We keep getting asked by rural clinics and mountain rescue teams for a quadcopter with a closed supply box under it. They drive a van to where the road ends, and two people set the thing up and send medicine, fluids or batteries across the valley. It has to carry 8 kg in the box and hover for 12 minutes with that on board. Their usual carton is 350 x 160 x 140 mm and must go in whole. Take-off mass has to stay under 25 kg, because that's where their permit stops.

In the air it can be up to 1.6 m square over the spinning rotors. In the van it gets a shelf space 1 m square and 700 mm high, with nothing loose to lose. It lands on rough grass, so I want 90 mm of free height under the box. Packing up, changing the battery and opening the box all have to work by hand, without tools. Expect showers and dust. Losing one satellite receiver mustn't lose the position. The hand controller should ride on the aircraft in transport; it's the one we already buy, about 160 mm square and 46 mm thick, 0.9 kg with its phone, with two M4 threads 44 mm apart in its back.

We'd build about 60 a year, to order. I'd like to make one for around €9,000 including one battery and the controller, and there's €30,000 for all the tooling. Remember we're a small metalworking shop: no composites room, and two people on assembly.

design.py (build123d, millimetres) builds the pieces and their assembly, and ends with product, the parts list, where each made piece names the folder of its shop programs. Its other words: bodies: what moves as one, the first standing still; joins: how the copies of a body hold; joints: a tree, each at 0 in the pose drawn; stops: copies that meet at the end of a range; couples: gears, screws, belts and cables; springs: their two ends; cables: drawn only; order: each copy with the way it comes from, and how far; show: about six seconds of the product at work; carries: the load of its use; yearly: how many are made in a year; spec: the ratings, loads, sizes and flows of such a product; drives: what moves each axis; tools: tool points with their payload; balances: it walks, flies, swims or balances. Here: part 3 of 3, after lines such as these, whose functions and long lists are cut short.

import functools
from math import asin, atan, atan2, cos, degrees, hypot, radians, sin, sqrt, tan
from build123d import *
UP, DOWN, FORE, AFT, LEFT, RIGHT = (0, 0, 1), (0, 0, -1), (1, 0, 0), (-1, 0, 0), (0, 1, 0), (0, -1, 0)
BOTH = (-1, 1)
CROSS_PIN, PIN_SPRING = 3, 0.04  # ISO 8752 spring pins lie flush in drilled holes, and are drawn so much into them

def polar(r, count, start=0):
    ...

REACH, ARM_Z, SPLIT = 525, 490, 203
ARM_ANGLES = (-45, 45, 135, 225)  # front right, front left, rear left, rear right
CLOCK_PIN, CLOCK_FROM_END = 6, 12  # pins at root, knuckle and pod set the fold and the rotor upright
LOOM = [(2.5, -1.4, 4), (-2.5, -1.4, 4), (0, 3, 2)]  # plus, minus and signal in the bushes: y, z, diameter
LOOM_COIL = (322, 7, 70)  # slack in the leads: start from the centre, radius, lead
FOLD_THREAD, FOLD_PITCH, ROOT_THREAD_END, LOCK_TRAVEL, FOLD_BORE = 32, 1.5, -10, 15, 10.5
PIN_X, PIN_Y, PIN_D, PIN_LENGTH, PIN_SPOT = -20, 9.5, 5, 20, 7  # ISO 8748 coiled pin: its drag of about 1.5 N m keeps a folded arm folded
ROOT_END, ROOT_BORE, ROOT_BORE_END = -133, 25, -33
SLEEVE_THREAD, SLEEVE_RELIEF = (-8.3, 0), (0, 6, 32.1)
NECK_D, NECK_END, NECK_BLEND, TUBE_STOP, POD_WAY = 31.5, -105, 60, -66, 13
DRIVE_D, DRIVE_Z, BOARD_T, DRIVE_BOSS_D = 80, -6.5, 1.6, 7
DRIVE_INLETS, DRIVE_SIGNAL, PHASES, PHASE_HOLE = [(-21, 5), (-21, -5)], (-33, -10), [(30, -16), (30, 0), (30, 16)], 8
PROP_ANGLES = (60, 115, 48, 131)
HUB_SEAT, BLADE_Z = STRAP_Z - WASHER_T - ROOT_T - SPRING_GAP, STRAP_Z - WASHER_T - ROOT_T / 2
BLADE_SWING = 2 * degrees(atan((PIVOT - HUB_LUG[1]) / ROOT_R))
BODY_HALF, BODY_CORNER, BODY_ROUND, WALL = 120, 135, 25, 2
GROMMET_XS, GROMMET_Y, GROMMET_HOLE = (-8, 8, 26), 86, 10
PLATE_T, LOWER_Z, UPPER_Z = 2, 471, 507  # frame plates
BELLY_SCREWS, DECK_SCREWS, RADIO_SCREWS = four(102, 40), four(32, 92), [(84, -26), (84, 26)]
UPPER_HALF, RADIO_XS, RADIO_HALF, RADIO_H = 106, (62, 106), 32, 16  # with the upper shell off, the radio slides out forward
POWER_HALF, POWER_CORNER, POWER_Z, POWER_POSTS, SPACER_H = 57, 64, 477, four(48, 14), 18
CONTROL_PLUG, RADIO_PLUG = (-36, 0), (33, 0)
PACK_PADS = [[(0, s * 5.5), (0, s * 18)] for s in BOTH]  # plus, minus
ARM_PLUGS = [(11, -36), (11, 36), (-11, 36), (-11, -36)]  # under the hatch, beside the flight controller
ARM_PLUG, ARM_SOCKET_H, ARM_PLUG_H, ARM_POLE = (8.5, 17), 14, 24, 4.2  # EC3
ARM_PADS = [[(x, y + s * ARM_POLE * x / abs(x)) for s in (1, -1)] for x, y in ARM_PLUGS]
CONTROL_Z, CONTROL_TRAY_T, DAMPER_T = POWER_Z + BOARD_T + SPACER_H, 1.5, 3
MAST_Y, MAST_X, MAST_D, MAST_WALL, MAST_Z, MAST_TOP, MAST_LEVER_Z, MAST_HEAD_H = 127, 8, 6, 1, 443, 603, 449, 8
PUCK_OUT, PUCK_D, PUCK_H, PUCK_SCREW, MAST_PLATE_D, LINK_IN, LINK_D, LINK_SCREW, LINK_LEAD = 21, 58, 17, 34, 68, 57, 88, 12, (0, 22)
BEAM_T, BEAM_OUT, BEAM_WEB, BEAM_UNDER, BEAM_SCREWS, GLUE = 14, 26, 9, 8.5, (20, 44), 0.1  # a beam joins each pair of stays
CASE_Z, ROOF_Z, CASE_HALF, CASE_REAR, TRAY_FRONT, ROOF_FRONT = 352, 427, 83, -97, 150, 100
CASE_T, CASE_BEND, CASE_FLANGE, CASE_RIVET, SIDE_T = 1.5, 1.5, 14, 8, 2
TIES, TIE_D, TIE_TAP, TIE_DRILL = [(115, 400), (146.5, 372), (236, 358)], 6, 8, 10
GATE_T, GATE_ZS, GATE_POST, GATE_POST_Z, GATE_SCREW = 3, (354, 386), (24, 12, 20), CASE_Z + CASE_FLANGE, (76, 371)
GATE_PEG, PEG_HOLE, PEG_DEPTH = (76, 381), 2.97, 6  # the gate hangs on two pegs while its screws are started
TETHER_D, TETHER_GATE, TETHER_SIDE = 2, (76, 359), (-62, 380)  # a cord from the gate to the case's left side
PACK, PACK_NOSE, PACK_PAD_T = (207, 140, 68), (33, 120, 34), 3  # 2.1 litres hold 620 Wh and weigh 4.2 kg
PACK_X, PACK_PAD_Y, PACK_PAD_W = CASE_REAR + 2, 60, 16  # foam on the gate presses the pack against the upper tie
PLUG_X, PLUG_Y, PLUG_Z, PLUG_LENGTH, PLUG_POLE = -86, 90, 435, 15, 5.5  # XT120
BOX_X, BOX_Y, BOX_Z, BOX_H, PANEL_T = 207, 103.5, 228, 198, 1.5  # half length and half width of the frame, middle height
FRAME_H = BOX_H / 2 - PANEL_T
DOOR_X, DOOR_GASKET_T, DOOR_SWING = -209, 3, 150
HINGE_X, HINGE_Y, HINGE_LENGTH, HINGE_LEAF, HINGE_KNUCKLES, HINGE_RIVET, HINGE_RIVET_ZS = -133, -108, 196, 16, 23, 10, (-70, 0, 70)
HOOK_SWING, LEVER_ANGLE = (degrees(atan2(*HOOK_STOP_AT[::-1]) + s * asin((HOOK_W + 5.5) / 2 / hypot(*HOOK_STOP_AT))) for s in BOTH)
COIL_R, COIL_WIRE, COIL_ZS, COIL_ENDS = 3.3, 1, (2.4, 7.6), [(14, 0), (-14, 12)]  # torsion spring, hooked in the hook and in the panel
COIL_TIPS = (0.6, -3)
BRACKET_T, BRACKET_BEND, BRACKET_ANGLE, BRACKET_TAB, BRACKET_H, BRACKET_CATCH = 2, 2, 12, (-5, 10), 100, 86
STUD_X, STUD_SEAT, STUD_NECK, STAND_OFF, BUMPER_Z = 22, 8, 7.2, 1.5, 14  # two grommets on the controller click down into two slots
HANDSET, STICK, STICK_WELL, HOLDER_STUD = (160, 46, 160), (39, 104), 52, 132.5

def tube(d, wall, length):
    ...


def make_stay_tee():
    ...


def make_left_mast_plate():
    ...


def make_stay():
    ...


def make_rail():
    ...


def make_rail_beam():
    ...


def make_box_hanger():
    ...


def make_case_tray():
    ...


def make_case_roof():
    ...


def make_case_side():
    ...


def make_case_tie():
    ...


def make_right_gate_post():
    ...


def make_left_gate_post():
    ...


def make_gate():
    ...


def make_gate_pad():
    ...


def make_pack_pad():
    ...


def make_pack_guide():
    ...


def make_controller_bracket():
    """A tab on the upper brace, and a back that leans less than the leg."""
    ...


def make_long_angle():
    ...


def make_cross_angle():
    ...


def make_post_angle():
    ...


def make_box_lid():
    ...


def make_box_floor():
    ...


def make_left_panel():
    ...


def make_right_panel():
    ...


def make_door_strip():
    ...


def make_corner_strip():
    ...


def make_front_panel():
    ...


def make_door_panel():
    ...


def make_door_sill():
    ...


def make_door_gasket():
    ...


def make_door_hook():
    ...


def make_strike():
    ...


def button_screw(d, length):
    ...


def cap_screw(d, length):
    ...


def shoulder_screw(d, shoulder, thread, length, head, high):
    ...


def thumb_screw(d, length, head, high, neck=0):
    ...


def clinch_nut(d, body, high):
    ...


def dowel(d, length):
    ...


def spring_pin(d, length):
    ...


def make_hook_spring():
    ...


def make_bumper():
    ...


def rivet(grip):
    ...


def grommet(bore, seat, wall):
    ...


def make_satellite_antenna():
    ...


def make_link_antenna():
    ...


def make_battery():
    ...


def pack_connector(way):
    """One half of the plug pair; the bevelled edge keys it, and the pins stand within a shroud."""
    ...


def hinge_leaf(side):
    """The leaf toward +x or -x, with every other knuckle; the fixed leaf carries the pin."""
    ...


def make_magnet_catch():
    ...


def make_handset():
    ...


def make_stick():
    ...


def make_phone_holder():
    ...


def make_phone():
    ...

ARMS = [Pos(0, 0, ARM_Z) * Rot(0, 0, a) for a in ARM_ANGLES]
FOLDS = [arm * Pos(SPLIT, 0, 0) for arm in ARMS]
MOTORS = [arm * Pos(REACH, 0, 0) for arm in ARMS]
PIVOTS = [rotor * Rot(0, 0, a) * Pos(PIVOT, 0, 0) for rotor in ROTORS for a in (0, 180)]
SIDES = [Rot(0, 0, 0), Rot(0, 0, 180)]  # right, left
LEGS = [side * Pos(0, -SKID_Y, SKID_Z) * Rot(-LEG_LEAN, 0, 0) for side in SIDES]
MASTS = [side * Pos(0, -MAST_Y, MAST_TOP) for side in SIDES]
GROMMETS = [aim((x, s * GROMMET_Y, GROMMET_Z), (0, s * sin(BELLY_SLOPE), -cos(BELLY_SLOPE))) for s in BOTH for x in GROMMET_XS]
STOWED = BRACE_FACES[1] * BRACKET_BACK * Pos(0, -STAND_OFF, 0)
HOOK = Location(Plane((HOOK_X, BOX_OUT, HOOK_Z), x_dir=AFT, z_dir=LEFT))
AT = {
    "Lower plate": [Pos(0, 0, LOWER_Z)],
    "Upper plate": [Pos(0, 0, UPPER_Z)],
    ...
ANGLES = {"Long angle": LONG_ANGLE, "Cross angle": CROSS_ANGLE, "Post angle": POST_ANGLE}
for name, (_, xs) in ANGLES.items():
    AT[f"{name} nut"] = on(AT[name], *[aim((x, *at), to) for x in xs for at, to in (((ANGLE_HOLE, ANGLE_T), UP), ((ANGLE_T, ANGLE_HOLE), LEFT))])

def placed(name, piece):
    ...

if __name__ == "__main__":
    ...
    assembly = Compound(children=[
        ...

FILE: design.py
        *placed("Left mast plate", make_left_mast_plate()),  # Left mast plate
        *placed("Satellite antenna", make_satellite_antenna()),  # Satellite antenna
        *placed("Mast screw", button_screw(3, 16)),  # Mast screw
        *placed("Antenna thumb screw", thumb_screw(3, 8, 7, 9)),  # Antenna thumb screw
        *placed("Link antenna", make_link_antenna()),  # Link antenna
        *placed("Link screw", button_screw(3, 6)),  # Link screw
        *placed("Stay tee", make_stay_tee()),  # Stay tee
        *placed("Stay", make_stay()),  # Stay
        *placed("Stay pin", spring_pin(CROSS_PIN, BEAM_T)),  # Stay pin
        *placed("Rail beam", make_rail_beam()),  # Rail beam
        *placed("Rail", make_rail()),  # Rail
        *placed("Beam screw", button_screw(3, 12)),  # Beam screw
        *placed("Case nut", clinch_nut(3, 6.3, 1.5)),  # Case nut
        *placed("Case tray", make_case_tray()),  # Case tray
        *placed("Case roof", make_case_roof()),  # Case roof
        *placed("Case side", make_case_side()),  # Case side
        *placed("Case rivet", rivet(3.5)),  # Case rivet
        *placed("Case tie", make_case_tie()),  # Case tie
        *placed("Case screw", button_screw(3, 8)),  # Case screw
        *placed("Gate peg", dowel(3, 2 * PEG_DEPTH)),  # Gate peg
        *placed("Right gate post", make_right_gate_post()),  # Right gate post
        *placed("Left gate post", make_left_gate_post()),  # Left gate post
        *placed("Gate", make_gate()),  # Gate
        *placed("Gate screw", thumb_screw(4, 16, 14, 9, 10)),  # Gate screw
        *placed("Pack pad", make_pack_pad()),  # Pack pad
        *placed("Pack guide", make_pack_guide()),  # Pack guide
        *placed("Gate pad", make_gate_pad()),  # Gate pad
        *placed("Battery", make_battery()),  # Battery
        *placed("Battery socket", pack_connector(1)),  # Battery socket
        *placed("Battery plug", pack_connector(-1)),  # Battery plug
        *placed("Box hanger", make_box_hanger()),  # Box hanger
        *placed("Pinch screw", button_screw(3, 16)),  # Pinch screw
        *placed("Hanger screw", button_screw(3, 8)),  # Hanger screw
        *placed("Long angle", make_long_angle()),  # Long angle
        *placed("Cross angle", make_cross_angle()),  # Cross angle
        *placed("Post angle", make_post_angle()),  # Post angle
        *placed("Long angle nut", clinch_nut(3, 6.3, 1.5)),  # Long angle nut
        *placed("Cross angle nut", clinch_nut(3, 6.3, 1.5)),  # Cross angle nut
        *placed("Post angle nut", clinch_nut(3, 6.3, 1.5)),  # Post angle nut
        *placed("Box lid", make_box_lid()),  # Box lid
        *placed("Box floor", make_box_floor()),  # Box floor
        *placed("Left panel", make_left_panel()),  # Left panel
        *placed("Right panel", make_right_panel()),  # Right panel
        *placed("Front panel", make_front_panel()),  # Front panel
        *placed("Lid screw", button_screw(3, 5)),  # Lid screw
        *placed("Floor screw", button_screw(3, 5)),  # Floor screw
        *placed("Left screw", button_screw(3, 5)),  # Left screw
        *placed("Right screw", button_screw(3, 5)),  # Right screw
        *placed("Corner strip", make_corner_strip()),  # Corner strip
        *placed("Corner screw", button_screw(3, 8)),  # Corner screw
        *placed("Corner rivet", rivet(4.5)),  # Corner rivet
        *placed("Front screw", button_screw(3, 5)),  # Front screw
        *placed("Fixed leaf", hinge_leaf(1)),  # Fixed leaf
        *placed("Door leaf", hinge_leaf(-1)),  # Door leaf
        *placed("Hinge rivet", rivet(3)),  # Hinge rivet
        *placed("Door strip", make_door_strip()),  # Door strip
        *placed("Door panel", make_door_panel()),  # Door panel
        *placed("Door sill", make_door_sill()),  # Door sill
        *placed("Door gasket", make_door_gasket()),  # Door gasket
        *placed("Door screw", button_screw(3, 5)),  # Door screw
        *placed("Door rivet", rivet(3)),  # Door rivet
        *placed("Strike", make_strike()),  # Strike
        *placed("Magnet catch", make_magnet_catch()),  # Magnet catch
        *placed("Hook washer", tube(9, 2.35, 0.8)),  # Hook washer
        *placed("Door hook", make_door_hook()),  # Door hook
        *placed("Hook spring", make_hook_spring()),  # Hook spring
        *placed("Hook screw", shoulder_screw(4, 10, 3, 4, 8, 3)),  # Hook screw
        *placed("Hook stop", cap_screw(3, 5)),  # Hook stop
        *placed("Controller bracket", make_controller_bracket()),  # Controller bracket
        *placed("Handset", make_handset()),  # Handset
        *placed("Stud grommet", grommet(5, STUD_SEAT, BRACKET_T)),  # Stud grommet
        *placed("Handset stud", shoulder_screw(5, 5, 4, 8, 10, 3)),  # Handset stud
        *placed("Bracket bumper", make_bumper()),  # Bracket bumper
        *placed("Stick", make_stick()),  # Stick
        *placed("Phone holder", make_phone_holder()),  # Phone holder
        *placed("Phone", make_phone()),  # Phone
    ])


# ================================================================ the product
def every(*names):
    return [f"{name}-{n + 1}" for name in names for n in range(len(AT[name]))]


def share(k, *names, of=4):
    """The copies that belong to arm k, or with of=2 to side k."""
    return [copy for name in names for copy in every(name)[k * len(AT[name]) // of:(k + 1) * len(AT[name]) // of]]


def point(frame, *at):
    return [round(v, 3) for v in (frame * Pos(*at)).position]


def way(frame, *direction):
    return [round(v, 6) for v in ((frame * Pos(*direction)).position - frame.position).normalized()]


def put(copies, comes_from=UP, travel=30):
    return {"put": [copies] if isinstance(copies, str) else copies, "from": list(comes_from), "travel": travel}


def group(name, first, *steps):
    return {"group": name, "steps": [{"put": [first] if isinstance(first, str) else first}, *steps]}


def thread(d, start, end, male=False):
    return {"male": male, "d": d, "pitch": {3: 0.5, 4: 0.7, 5: 0.8, FOLD_THREAD: FOLD_PITCH}[d], "from": list(start), "to": list(end)}


def made(material, finish, *names):
    return {name: {"folder": name.lower().replace(" ", "_"), "material": material, "finish": finish} for name in names}


def standard(size, *names, finish="blackened steel"):
    return {name: {"bought": size, "finish": finish} for name in names}


def unit(name, material, finish, grams, *threads):
    return {"bought": name, "material": material, "finish": finish, "grams": grams, **({"threads": list(threads)} if threads else {})}


BLACK, CARBON = "#26272c anodised aluminium", "#33363d anodised aluminium"

PANEL, GREY, RED = "#41434d plastic", "#565b66 paint", "#c0202c paint"
MOTOR = "frameless outrunner motor 100 x 10, 36N42P, 120 rpm/V, 44.4 V 2400 W"
HINGE, XT120, BEARING = "aluminium piano hinge 32 x 196", "XT120 shrouded plug pair 120 A", "BEARING 6901"
EC3 = "EC3 keyed plug pair 60 A with snap-in contacts"
REMOTE = "2.4 GHz hand controller with built-in battery, phone and holder"  # the phone is bought apart and sprung into the holder
PIECES = {
    **made("aluminium 6061-T6", BLACK, "Motor pod", "Motor base", "Motor bell", "Leg socket", "Rail beam", "Box hanger", "Case tie", "Right gate post", "Left gate post"),
    **made("aluminium 7075-T6", BLACK, "Arm root", "Knuckle", "Lock sleeve", "Hub", "Hub strap", "Root clamp", "Brace"),
    **made("aluminium 7075-T6", CARBON, "Skid", "Mast rod"),
    **made("aluminium 6061-T6", CARBON, "Lower plate", "Upper plate", "Arm tube", "Upper strut", "Lower strut", "Stay", "Rail", "Box floor", "Door sill", "Gate", "Corner strip"),
    **made("aluminium 6063-T6", BLACK, "Long angle", "Cross angle", "Post angle"),
    **made("aluminium 5052-H32", BLACK, "Case tray", "Case roof", "Controller bracket"),
    **made("phenolic laminate", PANEL, "Box lid", "Left panel", "Right panel", "Front panel", "Door strip", "Door panel", "Case side"),
    **made("phenolic laminate", "black plastic", "Control tray", "Right mast plate", "Left mast plate", "Phase bush"),
    **made("PA12", GREY, "Lower shell", "Upper shell", "Hatch"),
    **made("PA12", "#2c2e34 plastic", "Grille", "Skid tee", "Stay tee", "Mast foot", "Mast head"),
    **made("PA6-GF30", "#4a4e57 plastic", "Blade CCW", "Blade CW"),
    **made("rubber EPDM", "black rubber", "Arm collar", "Foot", "Pack pad", "Pack guide"),
    **made("phosphor bronze", "bronze", "Blade bush"),
    **made("foam", "black rubber", "Damper", "Door gasket", "Side seal", "End seal", "Hatch gasket", "Gate pad"),
    **made("felt", "black plastic", "Vent filter"),
    **made("PC", "#20f090 plastic", "Lamp lens"),
    **made("stainless steel 303", "stainless steel", "Motor shaft", "Bearing spacer"),
    **made("stainless steel 430", "stainless steel", "Strike", "Door hook"),
    **made("FR4", "green plastic", "Power board", "Drive board"),
    **standard("ISO7380 M3x5", "Drive screw", "Lid screw", "Floor screw", "Left screw", "Right screw", "Front screw", "Door screw"),
    **standard("ISO7380 M3x6", "Tray screw", "Radio screw", "Deck screw", "Link screw"),
    **standard("ISO7380 M3x8", "Hatch screw", "Corner screw", "Case screw", "Hanger screw"),
    **standard("ISO7380 M3x10", "Hub screw"),
    **standard("ISO7380 M3x12", "Tee screw", "Beam screw"),
    **standard("ISO7380 M3x16", "Pinch screw", "Mast screw"),
    **standard("ISO7380 M3x20", "Brace screw"),
    **standard("ISO7380 M3x25", "Tee bolt", finish="stainless steel"),
    **standard("ISO7380 M4x12", "Pod screw"),
    **standard("ISO7380 M4x20", "Brace bolt", finish="stainless steel"),
    **standard("ISO7380 M4x25", "Motor screw"),
    **standard("ISO7380 M4x40", "Clamp screw"),
    **standard("ISO7380 M5x12", "Shaft screw"),
    **standard("ISO4762 M4x10", "Leg screw"),
    **standard("ISO4762 M3x5", "Hook stop"),
    **standard("TAPPING 2.9x9.5", "Tapping screw"),
    **standard("ISO10511 M3", "Tee nut", "Tee bolt nut"),
    **standard("FOOT 8x1.5", "Bracket bumper", finish="black rubber"),
    **standard("CLINCH M4", "Clamp nut", finish="zinc steel"),
    **standard("CLINCH M3", "Deck nut", "Case nut", "Long angle nut", "Cross angle nut", "Post angle nut", finish="zinc steel"),
    **standard("STANDOFF M3x6", "Standoff", finish="zinc steel"),
    **standard("INSERT M3x4", "Hatch insert", finish="brass"),
    **standard("INSERT M4x6", "Mast insert", finish="brass"),
    **standard("ISO2338 3x12", "Gate peg", finish="stainless steel"),
    **standard(BEARING, "Bearing outer", "Bearing inner", finish="stainless steel"),
    **standard("ORING 24x1.8", "Sleeve ring", finish="black rubber"),
    **standard("NYLON M3", "Deck washer", finish="black plastic"),
    **standard("NYLON M4", "Hook washer", finish="black plastic"),
    **standard("RIVET 3x3", "Hinge rivet", "Door rivet"),
    **standard("RIVET 3x3.5", "Case rivet"),
    **standard("RIVET 3x4.5", "Corner rivet"),
    "Fold pin": unit("coiled spring pin ISO 8748 5 x 20", "stainless spring steel 301", "stainless steel", 2),
    **{name: unit(f"spring pin ISO 8752 3 x {length}", "stainless spring steel 301", "blackened steel", round(0.035 * length, 1))
       for name, length in (("Clock pin", CLOCK_PIN), ("Stay pin", BEAM_T), ("Socket pin", 22), ("Tee pin", 24))},
    "Bearing spring": unit("bearing preload wave washer 20 x 23.7, 2 free, 50 N at 0.8", "stainless spring steel 301", "stainless steel", 0.3),
    "Blade spring": unit("wave spring washer 6.4 x 9.8, 1.2 free, 40 N at 0.6", "stainless spring steel 301", "stainless steel", 0.1),
    "Hook spring": unit("torsion spring 1 x 7.6, 4 turns, wound up 25 degrees (40 N mm) as fitted", "stainless spring steel 301", "stainless steel", 0.8),
    "Thermal pad": unit("soft thermal gap pad 14 x 46 x 2.25, 5 W/mK", "silicone", "grey rubber", 7),
    "Stator": unit(MOTOR, "electrical steel M270-35A", "steel", 185),
    "Winding": unit(MOTOR, "copper", "copper", 95),
    "Magnet ring": unit(MOTOR, "mild steel S235", "#26272c paint", 100),
    "Shaft washer": unit("heavy washer DIN 7349 M5, 15 x 2", "stainless steel 304", "stainless steel", 2.4),
    "Blade washer": unit("acetal thrust washer 6.1 x 20 x 0.5", "acetal (POM)", "black plastic", 0.2),
    "Blade ring": unit("acetal thrust washer 10.2 x 20 x 0.5", "acetal (POM)", "black plastic", 0.1),
    "Blade screw": unit("shoulder screw ISO 7379 6 x 12, M5", "alloy steel 42CrMo4", "blackened steel", 6.4, thread(5, (0, 0, -12), (0, 0, -21.5), True)),
    "Hook screw": unit("shoulder screw 4 x 10, M3", "stainless steel 304", "blackened steel", 2, thread(3, (0, 0, -10), (0, 0, -14), True)),
    "Handset stud": unit("shoulder screw 5 x 5, M4", "stainless steel 304", "blackened steel", 3, thread(4, (0, 0, -5), (0, 0, -13), True)),
    "Stud grommet": unit("rubber grommet 5 x 8 x 2", "rubber EPDM", "black rubber", 0.4),
    "Clamp lever": unit("clamping lever with M4 x 20 stud", "stainless steel 304", RED, 5, thread(4, (0, 0, 0), (0, 0, -20), True)),
    "Gate screw": unit("captive knurled thumb screw M4 x 16, neck 3 x 10, with nylon locking patch", "stainless steel 304", "stainless steel", 7,
                       thread(4, (0, 0, -10), (0, 0, -16), True)),
    "Antenna thumb screw": unit("knurled thumb screw M3 x 8", "aluminium 6061-T6", RED, 1, thread(3, (0, 0, 0), (0, 0, -8), True)),
    "Hex spacer": unit("hex spacer M3 x 18, male and female", "aluminium 6061-T6", "aluminium", 1.3,
                       thread(3, (0, 0, 0), (0, 0, -6), True), thread(3, (0, 0, SPACER_H), (0, 0, SPACER_H - 7))),
    "Grommet": unit("cable grommet 6 x 10 x 2", "rubber EPDM", "black rubber", 0.5),
    "Lead grommet": unit("cable grommet 2 x 10 x 2", "rubber EPDM", "black rubber", 0.6),
    "Phase socket": unit("bullet connector socket 4 mm 70 A", "brass C360", "brass", 1.2),
    "Phase pin": unit(MOTOR, "brass C360", "brass", 2),
    "Arm socket": unit(EC3, "PA6", "#2858b0 plastic", 3),
    "Arm plug": unit(EC3, "PA6", "#2858b0 plastic", 3),
    "Root cable clamp": unit("three-hole strain-relief cable bush 25 x 10", "rubber EPDM", "black rubber", 4.5),
    "Pod grommet": unit("three-hole strain-relief cable grommet 13 x 18", "rubber EPDM", "black rubber", 1.7),
    "Flight controller": unit("flight controller with inertial sensors and barometer, 9 V 5 W", "aluminium 6061-T6", "dark grey paint", 66),
    "Radio": unit("2.4 GHz control and video link, 12 V 8 W", "aluminium 6061-T6", "dark grey paint", 70, *[thread(3, (x, y, 0), (x, y, -6)) for x, y in RADIO_SCREWS]),
    "Satellite antenna": unit("satellite receiver with compass, 9 V 0.5 W", "ASA", "white plastic", 45, *[thread(3, (0, y, 0), (0, y, 7)) for y in (0, -PUCK_SCREW)]),
    "Link antenna": unit("2.4 GHz disc antenna", "ASA", "white plastic", 30, *[thread(3, (0, s * LINK_SCREW, 0), (0, s * LINK_SCREW, 6)) for s in BOTH]),
    "Battery": unit("hard-case lithium battery pack 12S 44.4 V 14 Ah 20C with protection board, soft start and thermistor", "PC-ABS", "#4b4f5a plastic", 4200),
    "Battery socket": unit(XT120, "PA6", "#f0a830 plastic", 7),
    "Battery plug": unit(XT120, "PA6", "#f0a830 plastic", 8),
    "Fixed leaf": unit(HINGE, "aluminium 5052-H32", BLACK, 20),
    "Door leaf": unit(HINGE, "aluminium 5052-H32", BLACK, 16),
    "Magnet catch": unit("self-adhesive magnetic catch 20 N", "ABS", "black plastic", 14),
    "Handset": unit(REMOTE, "PC-ABS", "#9a9da6 plastic", 700, *[thread(4, (s * STUD_X, 0, BRACKET_CATCH), (s * STUD_X, -10, BRACKET_CATCH)) for s in BOTH],
                    thread(5, (0, -HANDSET[1], HOLDER_STUD), (0, 10 - HANDSET[1], HOLDER_STUD))),
    "Stick": unit(REMOTE, "PC-ABS", "black plastic", 18),
    "Phone holder": unit(REMOTE, "PC-ABS", "black plastic", 35, thread(5, (0, 0, HOLDER_STUD), (0, 9, HOLDER_STUD), True)),
    "Phone": unit(REMOTE, "glass", "#353842 plastic", 115),
}
PIECES["Arm root"]["threads"] = [thread(FOLD_THREAD, (ROOT_THREAD_END, 0, 0), (0, 0, 0), True)]
PIECES["Lock sleeve"]["threads"] = [thread(FOLD_THREAD, *[(x, 0, 0) for x in SLEEVE_THREAD])]
BLADES = [f"Blade {'CW' if k % 2 else 'CCW'}-{k // 2 * 2 + n}" for k in range(4) for n in (1, 2)]

# ---- bodies, joints and joins. Machine screws go in with thread locker, but for those that are set by hand.
bodies = {
    "frame": ["Lower plate-1"],
    "door": every("Door leaf", "Door strip", "Door panel", "Door sill", "Door gasket", "Door screw", "Door rivet", "Strike")
    + share(3, "Post angle", "Post angle nut") + every("Hinge rivet")[:3],
    "hook": ["Door hook-1"],
}
joints = [
    {"name": "hook", "type": "hinge", "on": "frame", "moves": "hook", "at": point(HOOK, 0, 0, 1.8), "axis": LEFT, "range": [0, HOOK_SWING]},
    {"name": "door", "type": "hinge", "on": "frame", "moves": "door", "at": [HINGE_X, HINGE_Y, BOX_Z], "axis": UP, "range": [0, DOOR_SWING],
     "after": {"hook": HOOK_SWING}, "holds_by": "hand"},  # free when open; magnet and hook keep it shut
]
stops = [
    {"joint": "hook", "at": 0, "between": ["Door hook-1", "Hook stop-1"]},
    {"joint": "hook", "at": HOOK_SWING, "between": ["Door hook-1", "Hook stop-1"]},
    {"joint": "door", "at": 0, "between": ["Strike-1", "Magnet catch-1"]},
]
joins = [
    *[[nut, "Lower plate-1", "press"] for nut in every("Clamp nut", "Standoff")],
    *[[nut, "Upper plate-1", "press"] for nut in every("Deck nut")],
    *[[nut, "Case tray-1", "press"] for nut in every("Case nut")],
    *[[nut, "Upper shell-1", "press"] for nut in every("Hatch insert")],  # these and the mast inserts are set with heat
    *[[foam, "Upper shell-1", "glue"] for foam in every("Side seal", "End seal")],
    *[[mat, "Case tray-1", "glue"] for mat in every("Pack pad")],
    *[[mat, "Gate-1", "glue"] for mat in every("Gate pad")],
    *[[socket, "Power board-1", "solder"] for socket in every("Arm socket")],
    *[[ring, "Controller bracket-1", "snap"] for ring in every("Stud grommet")],
    ["Bracket bumper-1", "Controller bracket-1", "glue"],
    ["Grille-1", "Lower shell-1", "glue"], ["Vent filter-1", "Grille-1", "glue"],
    ["Damper-1", "Control tray-1", "glue"], ["Flight controller-1", "Damper-1", "glue"],
    ["Door gasket-1", "Door panel-1", "glue"], ["Magnet catch-1", "Cross angle-3", "glue"],
]
UNLOCKED = 360 * LOCK_TRAVEL / FOLD_PITCH  # the sleeve turns and slides on the knuckle, led by the root's thread for the first half


def blades_stowed(turns):
    """Each pair of blades folded together and laid back along its arm, after so many turns of the rotors."""
    rotors = {f"rotor {k + 1}": 360 * turns + (-1) ** k * (arm + 90 - prop) % 360 for k, (arm, prop) in enumerate(zip(ARM_ANGLES, PROP_ANGLES))}
    return {**rotors, **{f"blade {b + 1}": (-1) ** b * 90 for b in range(8)}}


for k, n in enumerate((1, 2, 3, 4)):
    bodies[f"arm {n}"] = share(k, "Knuckle", "Sleeve ring", "Arm tube", "Motor pod", "Pod grommet", "Pod screw", "Lamp lens", "Thermal pad",
                               "Drive board", "Drive screw", "Motor base", "Phase bush", "Phase socket", "Phase pin",
                               "Motor screw", "Stator", "Winding", "Bearing outer", "Bearing spring") + share(k, "Clock pin")[1:]
    bodies[f"sleeve {n}"] = share(k, "Lock sleeve")
    bodies[f"rotor {n}"] = share(k, "Motor bell", "Magnet ring", "Motor shaft", "Bearing inner", "Bearing spacer", "Shaft washer", "Shaft screw",
                                 "Hub", "Hub screw", "Hub strap", "Blade washer", "Blade ring", "Blade spring", "Blade screw")
    joints += [
        {"name": f"fold {n}", "type": "hinge", "on": "frame", "moves": f"arm {n}", "at": point(FOLDS[k], PIN_X, PIN_Y, 0), "axis": UP, "range": [0, 90],
         "after": {f"lock {n}.turn": UNLOCKED, **blades_stowed(0)}, "holds_by": [f"Fold pin-{n}", f"Knuckle-{n}"]},
        {"name": f"lock {n}", "type": "turn-slide", "on": f"arm {n}", "moves": f"sleeve {n}", "at": point(FOLDS[k], 0, 0, 0), "axis": way(FOLDS[k], *FORE),
         "range": {"turn": [0, UNLOCKED], "slide": [0, LOCK_TRAVEL]}, "holds_by": [f"Sleeve ring-{n}", f"Lock sleeve-{n}"]},
        {"name": f"rotor {n}", "type": "hinge", "on": f"arm {n}", "moves": f"rotor {n}", "at": point(MOTORS[k], 0, 0, 27), "axis": DOWN if k % 2 else UP},
    ]
    stops += [{"joint": f"fold {n}", "at": at, "between": [f"Knuckle-{n}", f"Arm root-{n}"]} for at in (0, 90)]
    stops += [{"joint": f"lock {n}.slide", "at": at, "between": [f"Lock sleeve-{n}", f"{other}-{n}"]} for at, other in ((0, "Knuckle"), (LOCK_TRAVEL, "Arm tube"))]
    for b in (2 * k, 2 * k + 1):
        bodies[f"blade {b + 1}"] = [BLADES[b], f"Blade bush-{b + 1}"]
        joints.append({"name": f"blade {b + 1}", "type": "hinge", "on": f"rotor {n}", "moves": f"blade {b + 1}", "at": point(PIVOTS[b], 0, 0, BLADE_Z),
                       "axis": UP, "range": [-BLADE_SWING, BLADE_SWING], "holds_by": [f"Blade spring-{b + 1}", f"Blade bush-{b + 1}"]})
        joins.append([BLADES[b], f"Blade bush-{b + 1}", "overmould"])
        stops += [{"joint": f"blade {b + 1}", "at": s * BLADE_SWING, "between": [BLADES[b], f"Hub-{n}"]} for s in BOTH]
    side = k // 2  # the same count runs over the legs' four struts
    arm_tube, strut, stay, tee, beam = f"Arm tube-{n}", f"Upper strut-{n}", f"Stay-{n}", f"Stay tee-{n}", f"Rail beam-{(1, 2, 2, 1)[k]}"
    pinned = [(share(k, "Root clamp")[0], f"Arm root-{n}"), (arm_tube, f"Knuckle-{n}"), (arm_tube, f"Motor pod-{n}"),
              (strut, f"Leg socket-{n}"), (strut, tee), (stay, beam), (stay, tee)]
    joins += [
        *[[nut, f"{name}-{n}", "press"] for name in ANGLES for nut in share(k, f"{name} nut")],
        *[[clamp, f"Arm root-{n}", "clamp"] for clamp in share(k, "Root clamp")],
        *[[socket, f"Drive board-{n}", "solder"] for socket in share(k, "Phase socket")],
        *[[ring, f"Motor base-{n}", "glue"] for ring in share(k, "Bearing outer", "Phase bush")],
        *[[pin, bush, "glue"] for pin, bush in zip(share(k, "Phase pin"), share(k, "Phase bush"))],
        *[[pin, other, "press"] for pin, pair in zip(share(k, "Clock pin", "Socket pin", "Tee pin", "Stay pin"), pinned) for other in pair],
        [f"Fold pin-{n}", f"Arm root-{n}", "press"], [f"Arm tube-{n}", f"Knuckle-{n}", "glue"], [f"Motor pod-{n}", f"Arm tube-{n}", "clamp"],
        [f"Root cable clamp-{n}", f"Arm root-{n}", "press"], [f"Lamp lens-{n}", f"Motor pod-{n}", "glue"], [f"Stator-{n}", f"Motor base-{n}", "glue"],
        [f"Pod grommet-{n}", f"Motor pod-{n}", "press"], [f"Magnet ring-{n}", f"Motor bell-{n}", "glue"], [f"Motor shaft-{n}", f"Motor bell-{n}", "press"],
        [stay, tee, "glue"], [stay, beam, "glue"], [f"Rail-{side + 1}", beam, "glue"], [f"Box hanger-{n}", f"Rail-{side + 1}", "clamp"],
        *[[brace, f"{stage} strut-{n}", "clamp"] for brace in share(side, "Brace", of=2) for stage in ("Upper", "Lower")],
        [f"Thermal pad-{n}", f"Motor pod-{n}", "glue"],  # it clings by its tacky face
        [f"Skid tee-{n}", f"Lower strut-{n}", "clamp"], [f"Skid-{side + 1}", f"Skid tee-{n}", "glue"], [f"Foot-{n}", f"Skid-{side + 1}", "glue"],
        [f"Mast foot-{side + 1}", f"Mast rod-{n}", "clamp"], [f"Mast head-{side + 1}", f"Mast rod-{n}", "glue"],
    ]
for n, post in enumerate(every("Right gate post", "Left gate post"), 1):
    joins += [[f"Mast insert-{n}", f"Mast foot-{n}", "press"], [f"Battery socket-{n}", f"Case side-{n}", "glue"]]
    joins += [[f"Gate peg-{n}", post, "press"], [f"Pack guide-{n}", f"Case side-{n}", "glue"]]


# ---- order of assembly
def body_steps():
    yield {"put": ["Lower plate-1"]}
    yield put(every("Clamp nut", "Standoff"), DOWN)
    yield group("power", "Power board-1", put(every("Arm socket", "Arm plug")))
    yield put("@power", UP, 50)
    for name in ("Hex spacer", "Control tray", "Tray screw", "Damper", "Flight controller"):
        yield put(every(name), UP, 50)
    yield group("grille", "Grille-1", put("Vent filter-1", AFT))
    yield group("belly", "Lower shell-1", put("@grille", FORE),
                *[put(copy, way(at, *UP)) for name in ("Grommet", "Lead grommet") for copy, at in zip(every(name), AT[name])])
    yield put("@belly", DOWN, 80)
    for k, n in enumerate((1, 2)):
        yield put(share(k, "Leg socket", of=2), way(LEGS[k], *DOWN), 50)
        yield group(f"mast foot {n}", f"Mast foot-{n}", put(f"Mast insert-{n}", way(SIDES[k], *LEFT)))
        yield put(f"@mast foot {n}", DOWN, 40)
    yield put(every("Tapping screw", "Leg screw"), UP, 60)
    for k, n in enumerate((1, 2, 3, 4)):
        yield group(f"root {n}", f"Arm root-{n}", *[put(ring, way(ARMS[k], *AFT), 80) for ring in share(k, "Root cable clamp", "Root clamp", "Arm collar")[::-1]],
                    put(share(k, "Clock pin")[0]))
        yield put(f"@root {n}", UP, 60)
    yield group("top plate", "Upper plate-1", put(every("Deck nut"), DOWN))
    yield put("@top plate")
    yield put("Radio-1", FORE, 70)
    yield put(every("Clamp screw", "Radio screw"), UP, 60)
    yield group("deck", "Upper shell-1", put(every("Hatch insert")), put(every("Side seal", "End seal"), DOWN))
    yield put("@deck", UP, 50)
    for name in ("Deck washer", "Deck screw"):
        yield put(every(name))


def leg_steps(k):
    n, down, out = k + 1, way(LEGS[k], *DOWN), way(LEGS[k], *RIGHT)
    fore, aft, mine = way(LEGS[k], *FORE), way(LEGS[k], *AFT), functools.partial(share, k, of=2)
    yield put(mine("Upper strut"), down, 110)  # through its tee into its socket; with its two pins driven out, it comes out again
    for pins, end in zip(zip(mine("Socket pin"), mine("Tee pin")), (aft, fore)):
        yield put(list(pins), end)
    for t in (2 * k, 2 * k + 1):
        yield group(f"tee {t + 1}", share(t, "Skid tee"), put(share(t, "Lower strut"), way(LEGS[k], *UP), 40),
                    put(share(t, "Tee screw", "Tee bolt"), aft), put(share(t, "Tee nut", "Tee bolt nut"), fore))
    yield group(f"skid {n}", f"Skid-{n}", put(f"@tee {2 * n - 1}", aft, 220), put(f"@tee {2 * n}", fore, 220),
                put(mine("Foot")[0], aft, 40), put(mine("Foot")[1], fore, 40))
    for brace in mine("Brace")[::-1]:
        yield put(brace, down, 100)
    yield put(f"@skid {n}", down, 100)
    if k == 0:
        yield group("bracket", "Controller bracket-1", put("Bracket bumper-1", way(STOWED, *RIGHT)))
        yield put("@bracket", out)
    yield put(mine("Brace screw", "Brace bolt") + [f"Clamp lever-{n}"], out)


def cradle_steps():
    """Case, beams, rails, stays and box go together on the bench, where the tray spaces the beams while the glue cures."""
    right, left = (functools.partial(share, k, of=2) for k in (0, 1))
    for n, (post, inward) in enumerate(zip(every("Right gate post", "Left gate post"), (LEFT, RIGHT)), 1):
        yield group(f"case side {n}", f"Case side-{n}", put([post, f"Pack guide-{n}"], inward), put(f"Gate peg-{n}", AFT),
                    put(share(n - 1, "Case screw", of=2)[len(TIES):], -Vector(inward)))
    yield group("cradle", "Case tray-1", put(every("Case nut", "Pack pad")), put("@case side 1", RIGHT),
                put(every("Case tie"), UP, 90), put("Case roof-1"), put("@case side 2", LEFT),
                put(right("Case rivet") + right("Case screw")[:len(TIES)], RIGHT), put(left("Case rivet") + left("Case screw")[:len(TIES)], LEFT),
                put(every("Rail beam"), DOWN), put(every("Beam screw"), DOWN), put(every("Rail"), AFT, 280),
                *[put(side(name), out) for name in ("Stay", "Stay tee") for side, out in ((right, RIGHT), (left, LEFT))], put(every("Stay pin"), AFT),
                put(every("Box hanger")[0::2], AFT), put(every("Box hanger")[1::2], FORE, 80), put(every("Pinch screw")),
                put("@box", DOWN, 60), put(every("Hanger screw")))
    yield put("@cradle", DOWN, 120)


def arm_steps(k):
    n, out, mine = k + 1, way(ARMS[k], *FORE), functools.partial(share, k)
    lower, upper = zip(mine("Bearing outer"), mine("Bearing inner"))
    yield group(f"bell {n}", f"Motor bell-{n}", put(mine("Motor shaft"), UP, 50), put(mine("Magnet ring"), DOWN))  # bonded square and balanced
    yield group(f"motor {n}", f"Motor base-{n}", put(mine("Phase bush"), DOWN),
                put(list(lower), DOWN), put(mine("Bearing spacer", "Bearing spring")), put(list(upper)),
                put(mine("Stator", "Winding", "Phase pin")), put(f"@bell {n}", UP, 40), put(mine("Shaft washer"), DOWN), put(mine("Shaft screw"), DOWN))
    yield group(f"drive {n}", f"Drive board-{n}", put(mine("Phase socket")))
    yield group(f"pod {n}", f"Motor pod-{n}", put(mine("Pod grommet"), way(ARMS[k], *AFT), 60), put(mine("Lamp lens"), out), put(mine("Thermal pad")),
                put(f"@drive {n}"), put(mine("Drive screw")), put(f"@motor {n}"), put(mine("Motor screw"), DOWN))
    yield group(f"outer arm {n}", f"Knuckle-{n}", put(mine("Sleeve ring"), out, 70), put(mine("Lock sleeve"), out, 100), put(mine("Arm tube"), out, 60),
                put(f"@pod {n}", out, 50), put(mine("Clock pin")[1:] + mine("Pod screw"), way(ARMS[k], *LEFT)))
    yield put(f"@outer arm {n}", out)
    yield put(mine("Fold pin"))
    pair = BLADES[2 * k:2 * k + 2]  # weighed, and matched to 0.1 g and in their moment about the pivot
    for blade, bush in zip(pair, mine("Blade bush")):
        yield group(blade.lower(), bush, put(blade))
    for copies in (mine("Hub"), mine("Hub screw", "Blade ring"), mine("Blade spring"), [f"@{blade.lower()}" for blade in pair],
                   mine("Blade washer"), mine("Hub strap"), mine("Blade screw")):
        yield put(copies)


def mast_steps(k):
    n = k + 1
    yield put(share(k, "Mast rod", of=2), UP, 90)
    yield put(f"Clamp lever-{n + 2}", way(SIDES[k], *RIGHT))
    yield group(f"mast top {n}", f"Mast head-{n}", put(("Right mast plate-1", "Left mast plate-1")[k]), put([f"Satellite antenna-{n}"] + every("Link antenna") * k),
                put([f"Mast screw-{n}", f"Antenna thumb screw-{n}"] + every("Link screw") * k, DOWN))
    yield put(f"@mast top {n}")


def box_steps():
    for name in ANGLES:
        for k, at in enumerate(AT[name]):
            nuts = share(k, f"{name} nut")
            yield group(f"{name} {k + 1}", f"{name}-{k + 1}", put(nuts[0::2], way(at, *UP), 15), put(nuts[1::2], way(at, *LEFT), 15))
    angles, crosses, posts = ([f"@{name} {n}" for n in (1, 2, 3, 4)] for name in ANGLES)
    rivets = every("Hinge rivet")
    yield group("box", "Box floor-1", put(angles[:2] + crosses[:2]), put(every("Floor screw"), DOWN),
                put("Left panel-1", LEFT), put("Right panel-1", RIGHT), put("Front panel-1", FORE), put(posts[:3], UP, 200), put(angles[2:] + crosses[2:]),
                *[put(share(k, *names, of=2), out) for names in (["Corner strip"], ["Corner screw", "Corner rivet"]) for k, out in enumerate((RIGHT, LEFT))],
                put(every("Left screw", "Hook stop"), LEFT), put(every("Right screw"), RIGHT), put(every("Front screw", "Magnet catch"), FORE),
                put(every("Fixed leaf", "Door leaf"), RIGHT), put(rivets[3:], RIGHT), put("Door strip-1", AFT, 90), put(rivets[:3], RIGHT),
                put("Box lid-1"), put(every("Lid screw")))


def door_steps():
    yield group("door end", "Door panel-1", put("Door sill-1", AFT), put(["Strike-1", "Door gasket-1", "@Post angle 4"], FORE),
                put(every("Door rivet") + every("Door screw")[:2], AFT))
    yield put("@door end", AFT)
    yield put(every("Door screw")[2:], RIGHT)
    for name in ("Hook washer", "Door hook", "Hook spring", "Hook screw"):
        yield put(every(name), LEFT)


def pack_steps():
    yield put("Battery-1", AFT, 260)
    yield group("gate", "Gate-1", put(every("Gate pad"), FORE))
    yield put("@gate", AFT, 40)
    yield put(every("Gate screw"), AFT)
    for k, s in enumerate(BOTH):
        yield put(share(k, "Battery socket", "Battery plug", of=2), (0, s, 0), 10)


order = [
    *body_steps(), *box_steps(), *cradle_steps(), *leg_steps(0), *leg_steps(1), *door_steps(), *mast_steps(0), *mast_steps(1),
    *[step for k in range(4) for step in arm_steps(k)],
    *[put(every(name)) for name in ("Hatch gasket", "Hatch", "Hatch screw")],  # once the leads are on
    *pack_steps(),
    group("controller", every("Handset", "Stick", "Phone holder", "Phone"), *[put(every(name), way(STOWED, *LEFT)) for name in ("Stud grommet", "Handset stud")]),
    {"put": ["@controller"], "path": [[22 * v for v in way(STOWED, *UP)], [60 * v for v in way(STOWED, *RIGHT)]]},
]

# Supply: one 44.4 V 14 Ah pack with two 8 AWG pairs, each by an XT120 to the power board; 62 A in hover, 216 A for seconds (108 A a plug).
#   These tails are soldered to the bare board, and get their plugs outside the belly.
# Motors: a 12 AWG silicone pair (16 A in hover, 54 A peak) and a signal lead from the flight controller run through each arm to its drive board,
#   which limits the current. They are soldered to the bare drive board; drawn through the arm, their contacts snap into a keyed EC3 plug
#   under the hatch. The motor plugs into its drive by three guided 4 mm pins.
#   The lamp is on the drive board. There are no brakes or encoders.
# 9 V 0.7 A, fused, from the power board: flight controller, and through it the two satellite receivers, by leads inside the masts.
# 12 V 0.7 A, fused, from the power board: radio, which has a data lead to the flight controller and a coaxial lead to the link antenna.
# Stop: the drives cut out when their signal is lost; the pack's button cuts the supply, and pulling the two plugs isolates the aircraft.
cables = []


def cable(d, colour, *stations):
    """Each station is a body, a frame, and a place and a direction in that frame."""
    cables.append({"d": d, "finish": f"{colour} rubber", "through": [[body, point(frame, *at), way(frame, *to)] for body, frame, at, to in stations]})


def fixed(at, to):
    return "frame", Pos(), at, to


def through_grommet(k, aside=0):
    return [("frame", Pos(aside, 0, 0) * GROMMETS[k], (0, 0, z), DOWN) for z in (2, -WALL - 2)]


POWER_TOP, DRIVE_TOP, PORT_Z = POWER_Z + BOARD_T, DRIVE_Z + BOARD_T, CONTROL_Z + CONTROL_TRAY_T + DAMPER_T + 6
for k, (arm, motor) in enumerate(zip(ARMS, MOTORS)):
    outer = f"arm {k + 1}"

    def along_arm(y, z):
        """The leads close up and turn upright through the fold; a loose coil in the tube gives the 15 mm that folding draws."""
        start, r, lead = LOOM_COIL
        root = [("frame", arm, (SPLIT + ROOT_END + x, y, z), FORE) for x in (-2, 11)]
        fold = [(body, arm, (x, 0.8 * z + 0.4, -0.84 * y), FORE) for body, x in (("frame", SPLIT - 34), (outer, SPLIT + 1), (outer, SPLIT + 8))]
        coil = [(outer, arm, (start + q * lead / 4, y + u, z + v), (lead / radians(360), -v, u)) for q, (u, v) in enumerate((2 * polar(r, 4))[:7])]
        first, *rest = [(outer, arm, (x, y, z), FORE) for x in (start - 30, REACH + TUBE_STOP - 3, REACH - 46)]
        return [*root, *fold, first, *coil, *rest]

    sx, sy = (v / abs(v) for v in ARM_PLUGS[k])
    for (x, y), (across, up, d), inlet, colour in zip(ARM_PADS[k], LOOM, DRIVE_INLETS, ("red", "black")):
        top, bend = POWER_TOP + ARM_PLUG_H, 3.1 * d
        cable(d, colour, fixed((x, y, top), UP), fixed((x + sx * bend, y, top + bend), (sx, 0, 0)), fixed((x + 2 * sx * bend, y, top), DOWN),
              *along_arm(across, up), (outer, motor, (*inlet, DRIVE_TOP), (1, 0, -1)))
    cable(LOOM[2][2], "grey", fixed((22 * sx, 19 * sy, PORT_Z), (0, sy, 0)), fixed((27 * sx, 43 * sy, 501), (sx, sy, -0.4)), *along_arm(*LOOM[2][:2]),
          (outer, motor, (*DRIVE_SIGNAL, DRIVE_TOP), (0.3, -0.5, -1)))
for k, s in enumerate(BOTH):
    for pole, (up, colour) in enumerate(((1, "black"), (-1, "red"))):
        z, x, (_, pad_y) = PLUG_Z + up * PLUG_POLE, GROMMET_XS[pole], PACK_PADS[k][1 - pole]
        loop = ([fixed((PACK_X - 15, -PACK_NOSE[1] / 2, 408 + 5 * up), (-1, -0.6, 0)), fixed((-132, -80, 421 + 5 * up), (0, -0.6, 1))] if s < 0 else
                [fixed((PACK_X - PACK_NOSE[0], 53, 401 + 5 * up), (-1, 0.3, -0.3)), fixed((-156, 76, 416 + 5 * up), (0, 0.5, 1))])
        cable(6, colour, *loop, fixed((PLUG_X - PLUG_LENGTH, s * PLUG_Y, z), FORE))
        cable(6, colour, fixed((PLUG_X + PLUG_LENGTH, s * PLUG_Y, z), FORE), fixed((x - 24, s * (98 + 3 * pole), 427 - 6 * pole), FORE),
              *through_grommet(3 * k + pole), fixed((x, s * 64, 461), (0, -s, 0)), fixed((x, pad_y + s * 20, 457), (0, -s, 0)), fixed((0, pad_y, POWER_Z), UP))
    cable(2, "black", fixed((MAST_X, s * MAST_Y, MAST_TOP + PLATE_T), DOWN), fixed((MAST_X, s * MAST_Y, MAST_Z - 1), DOWN), fixed((20, s * 108, 428), (0.4, -s, 0)),
          *through_grommet(3 * k + 2, -1.8 * k), fixed((10, s * 64, 484), UP), fixed((2, s * 42, 501), (0, -s, 0.4)), fixed((8, s * 19, PORT_Z), (0, -s, 0)))
cable(3.5, "black", ("frame", MASTS[1], (*LINK_LEAD, PLATE_T + 2), DOWN), fixed((14, 126, 560), DOWN), fixed((21, 128, 470), DOWN), fixed((29, 110, 424), RIGHT),
      *through_grommet(5, 1.1), fixed((27, 70, 480), (0, -0.3, 1)), fixed((38, 38, 504), (0.6, -1, 0)), fixed((RADIO_XS[0], 24, 501), FORE))
cable(3, "grey", fixed((*CONTROL_PLUG, POWER_TOP), (-1, 0, 1)), fixed((-64, 0, 496), UP), fixed((-32, 0, PORT_Z), FORE))
cable(2.5, "red", fixed((*RADIO_PLUG, POWER_TOP), UP), fixed((44, 0, 493.5), FORE), fixed((RADIO_XS[0], 0, 495), FORE))
cable(2, "grey", fixed((RADIO_XS[0], -6, 502), AFT), fixed((32, -6, PORT_Z), AFT))
# The gate's tether carries no current: a cord, knotted inside the gate and inside the case
cable(TETHER_D, "black", *[fixed((x, *TETHER_GATE), AFT) for x in (CASE_REAR, CASE_REAR - GATE_T)],
      fixed((-114, 90, 362), (0, 1, 0.2)), fixed((-100, 104, 368), (1, 0, 0.3)), fixed((-76, 104, 376), (1, 0, 0.3)),
      *[fixed((TETHER_SIDE[0], y, TETHER_SIDE[1]), RIGHT) for y in (CASE_HALF + SIDE_T + 5, CASE_HALF + SIDE_T, CASE_HALF)])


def all_four(joint, value):
    return {joint.format(n): value for n in (1, 2, 3, 4)}


product = {
    "name": "Folding quadcopter with supply box",
    "yearly": 60,  # built to order
    "pieces": PIECES,
    "bodies": bodies,
    "joins": joins,
    "joints": joints,
    "stops": stops,
    "couples": [{"follows": f"lock {n}.slide", "drive": f"lock {n}.turn", "ratio": FOLD_PITCH / 360, "between": [f"Lock sleeve-{n}", f"Arm root-{n}"]} for n in (1, 2, 3, 4)],
    "springs": [{"copy": "Hook spring-1", "from": ["frame", point(HOOK, *COIL_ENDS[1], COIL_TIPS[1])], "to": ["hook", point(HOOK, *COIL_ENDS[0], COIL_TIPS[0])]}],
    "drives": [{"joint": f"rotor {n}", "by": [f"Stator-{n}", f"Magnet ring-{n}"], "rated": 2.4, "peak": 4.5, "speed": 4700 * 6, "brake": False} for n in (1, 2, 3, 4)],
    "tools": [{"on": "Box floor-1", "at": [0, 0, BOX_Z - FRAME_H], "payload_kg": 8}],
    "carries": [{"on": ["Box floor-1"], "newtons": 80}],
    "balances": True,
    "cables": cables,
    "order": order,
    "show": [
        {"light": True, "seconds": 0.3},
        {"move": all_four("rotor {}", 1800), "seconds": 2.7},
        {"move": {"hook": HOOK_SWING}, "seconds": 0.3},
        {"move": {"door": 100}, "seconds": 0.9},
        {"move": {"door": 0}, "seconds": 0.8},
        {"move": {"hook": 0, **all_four("lock {}.turn", UNLOCKED), **blades_stowed(5)}, "seconds": 0.9},
        {"move": all_four("fold {}", 90), "seconds": 1},
    ],
    # The mass is an estimate: 8.5 kg of aircraft, a pack of 4.2 kg, a box of 1.4 kg and the controller's 0.9 kg.
    # Power and time are for a hover with 8 kg in the box, at 22 kg; with the box empty it is 1400 W for 0.4 hours.
    # Both times leave only about a tenth of the pack; with the usual fifth held back they are 0.18 and 0.36 hours.
    "spec": {"grams": 15000, "volts": 44.4, "watts": 2750, "run_hours": 0.2,
             "loads": [{"on": "Box hanger-1", "newtons": 95, "way": DOWN}, {"on": "Box hanger-2", "newtons": 75, "way": DOWN},
                       {"on": "Motor base-1", "newtons": 137, "way": UP}]},
}
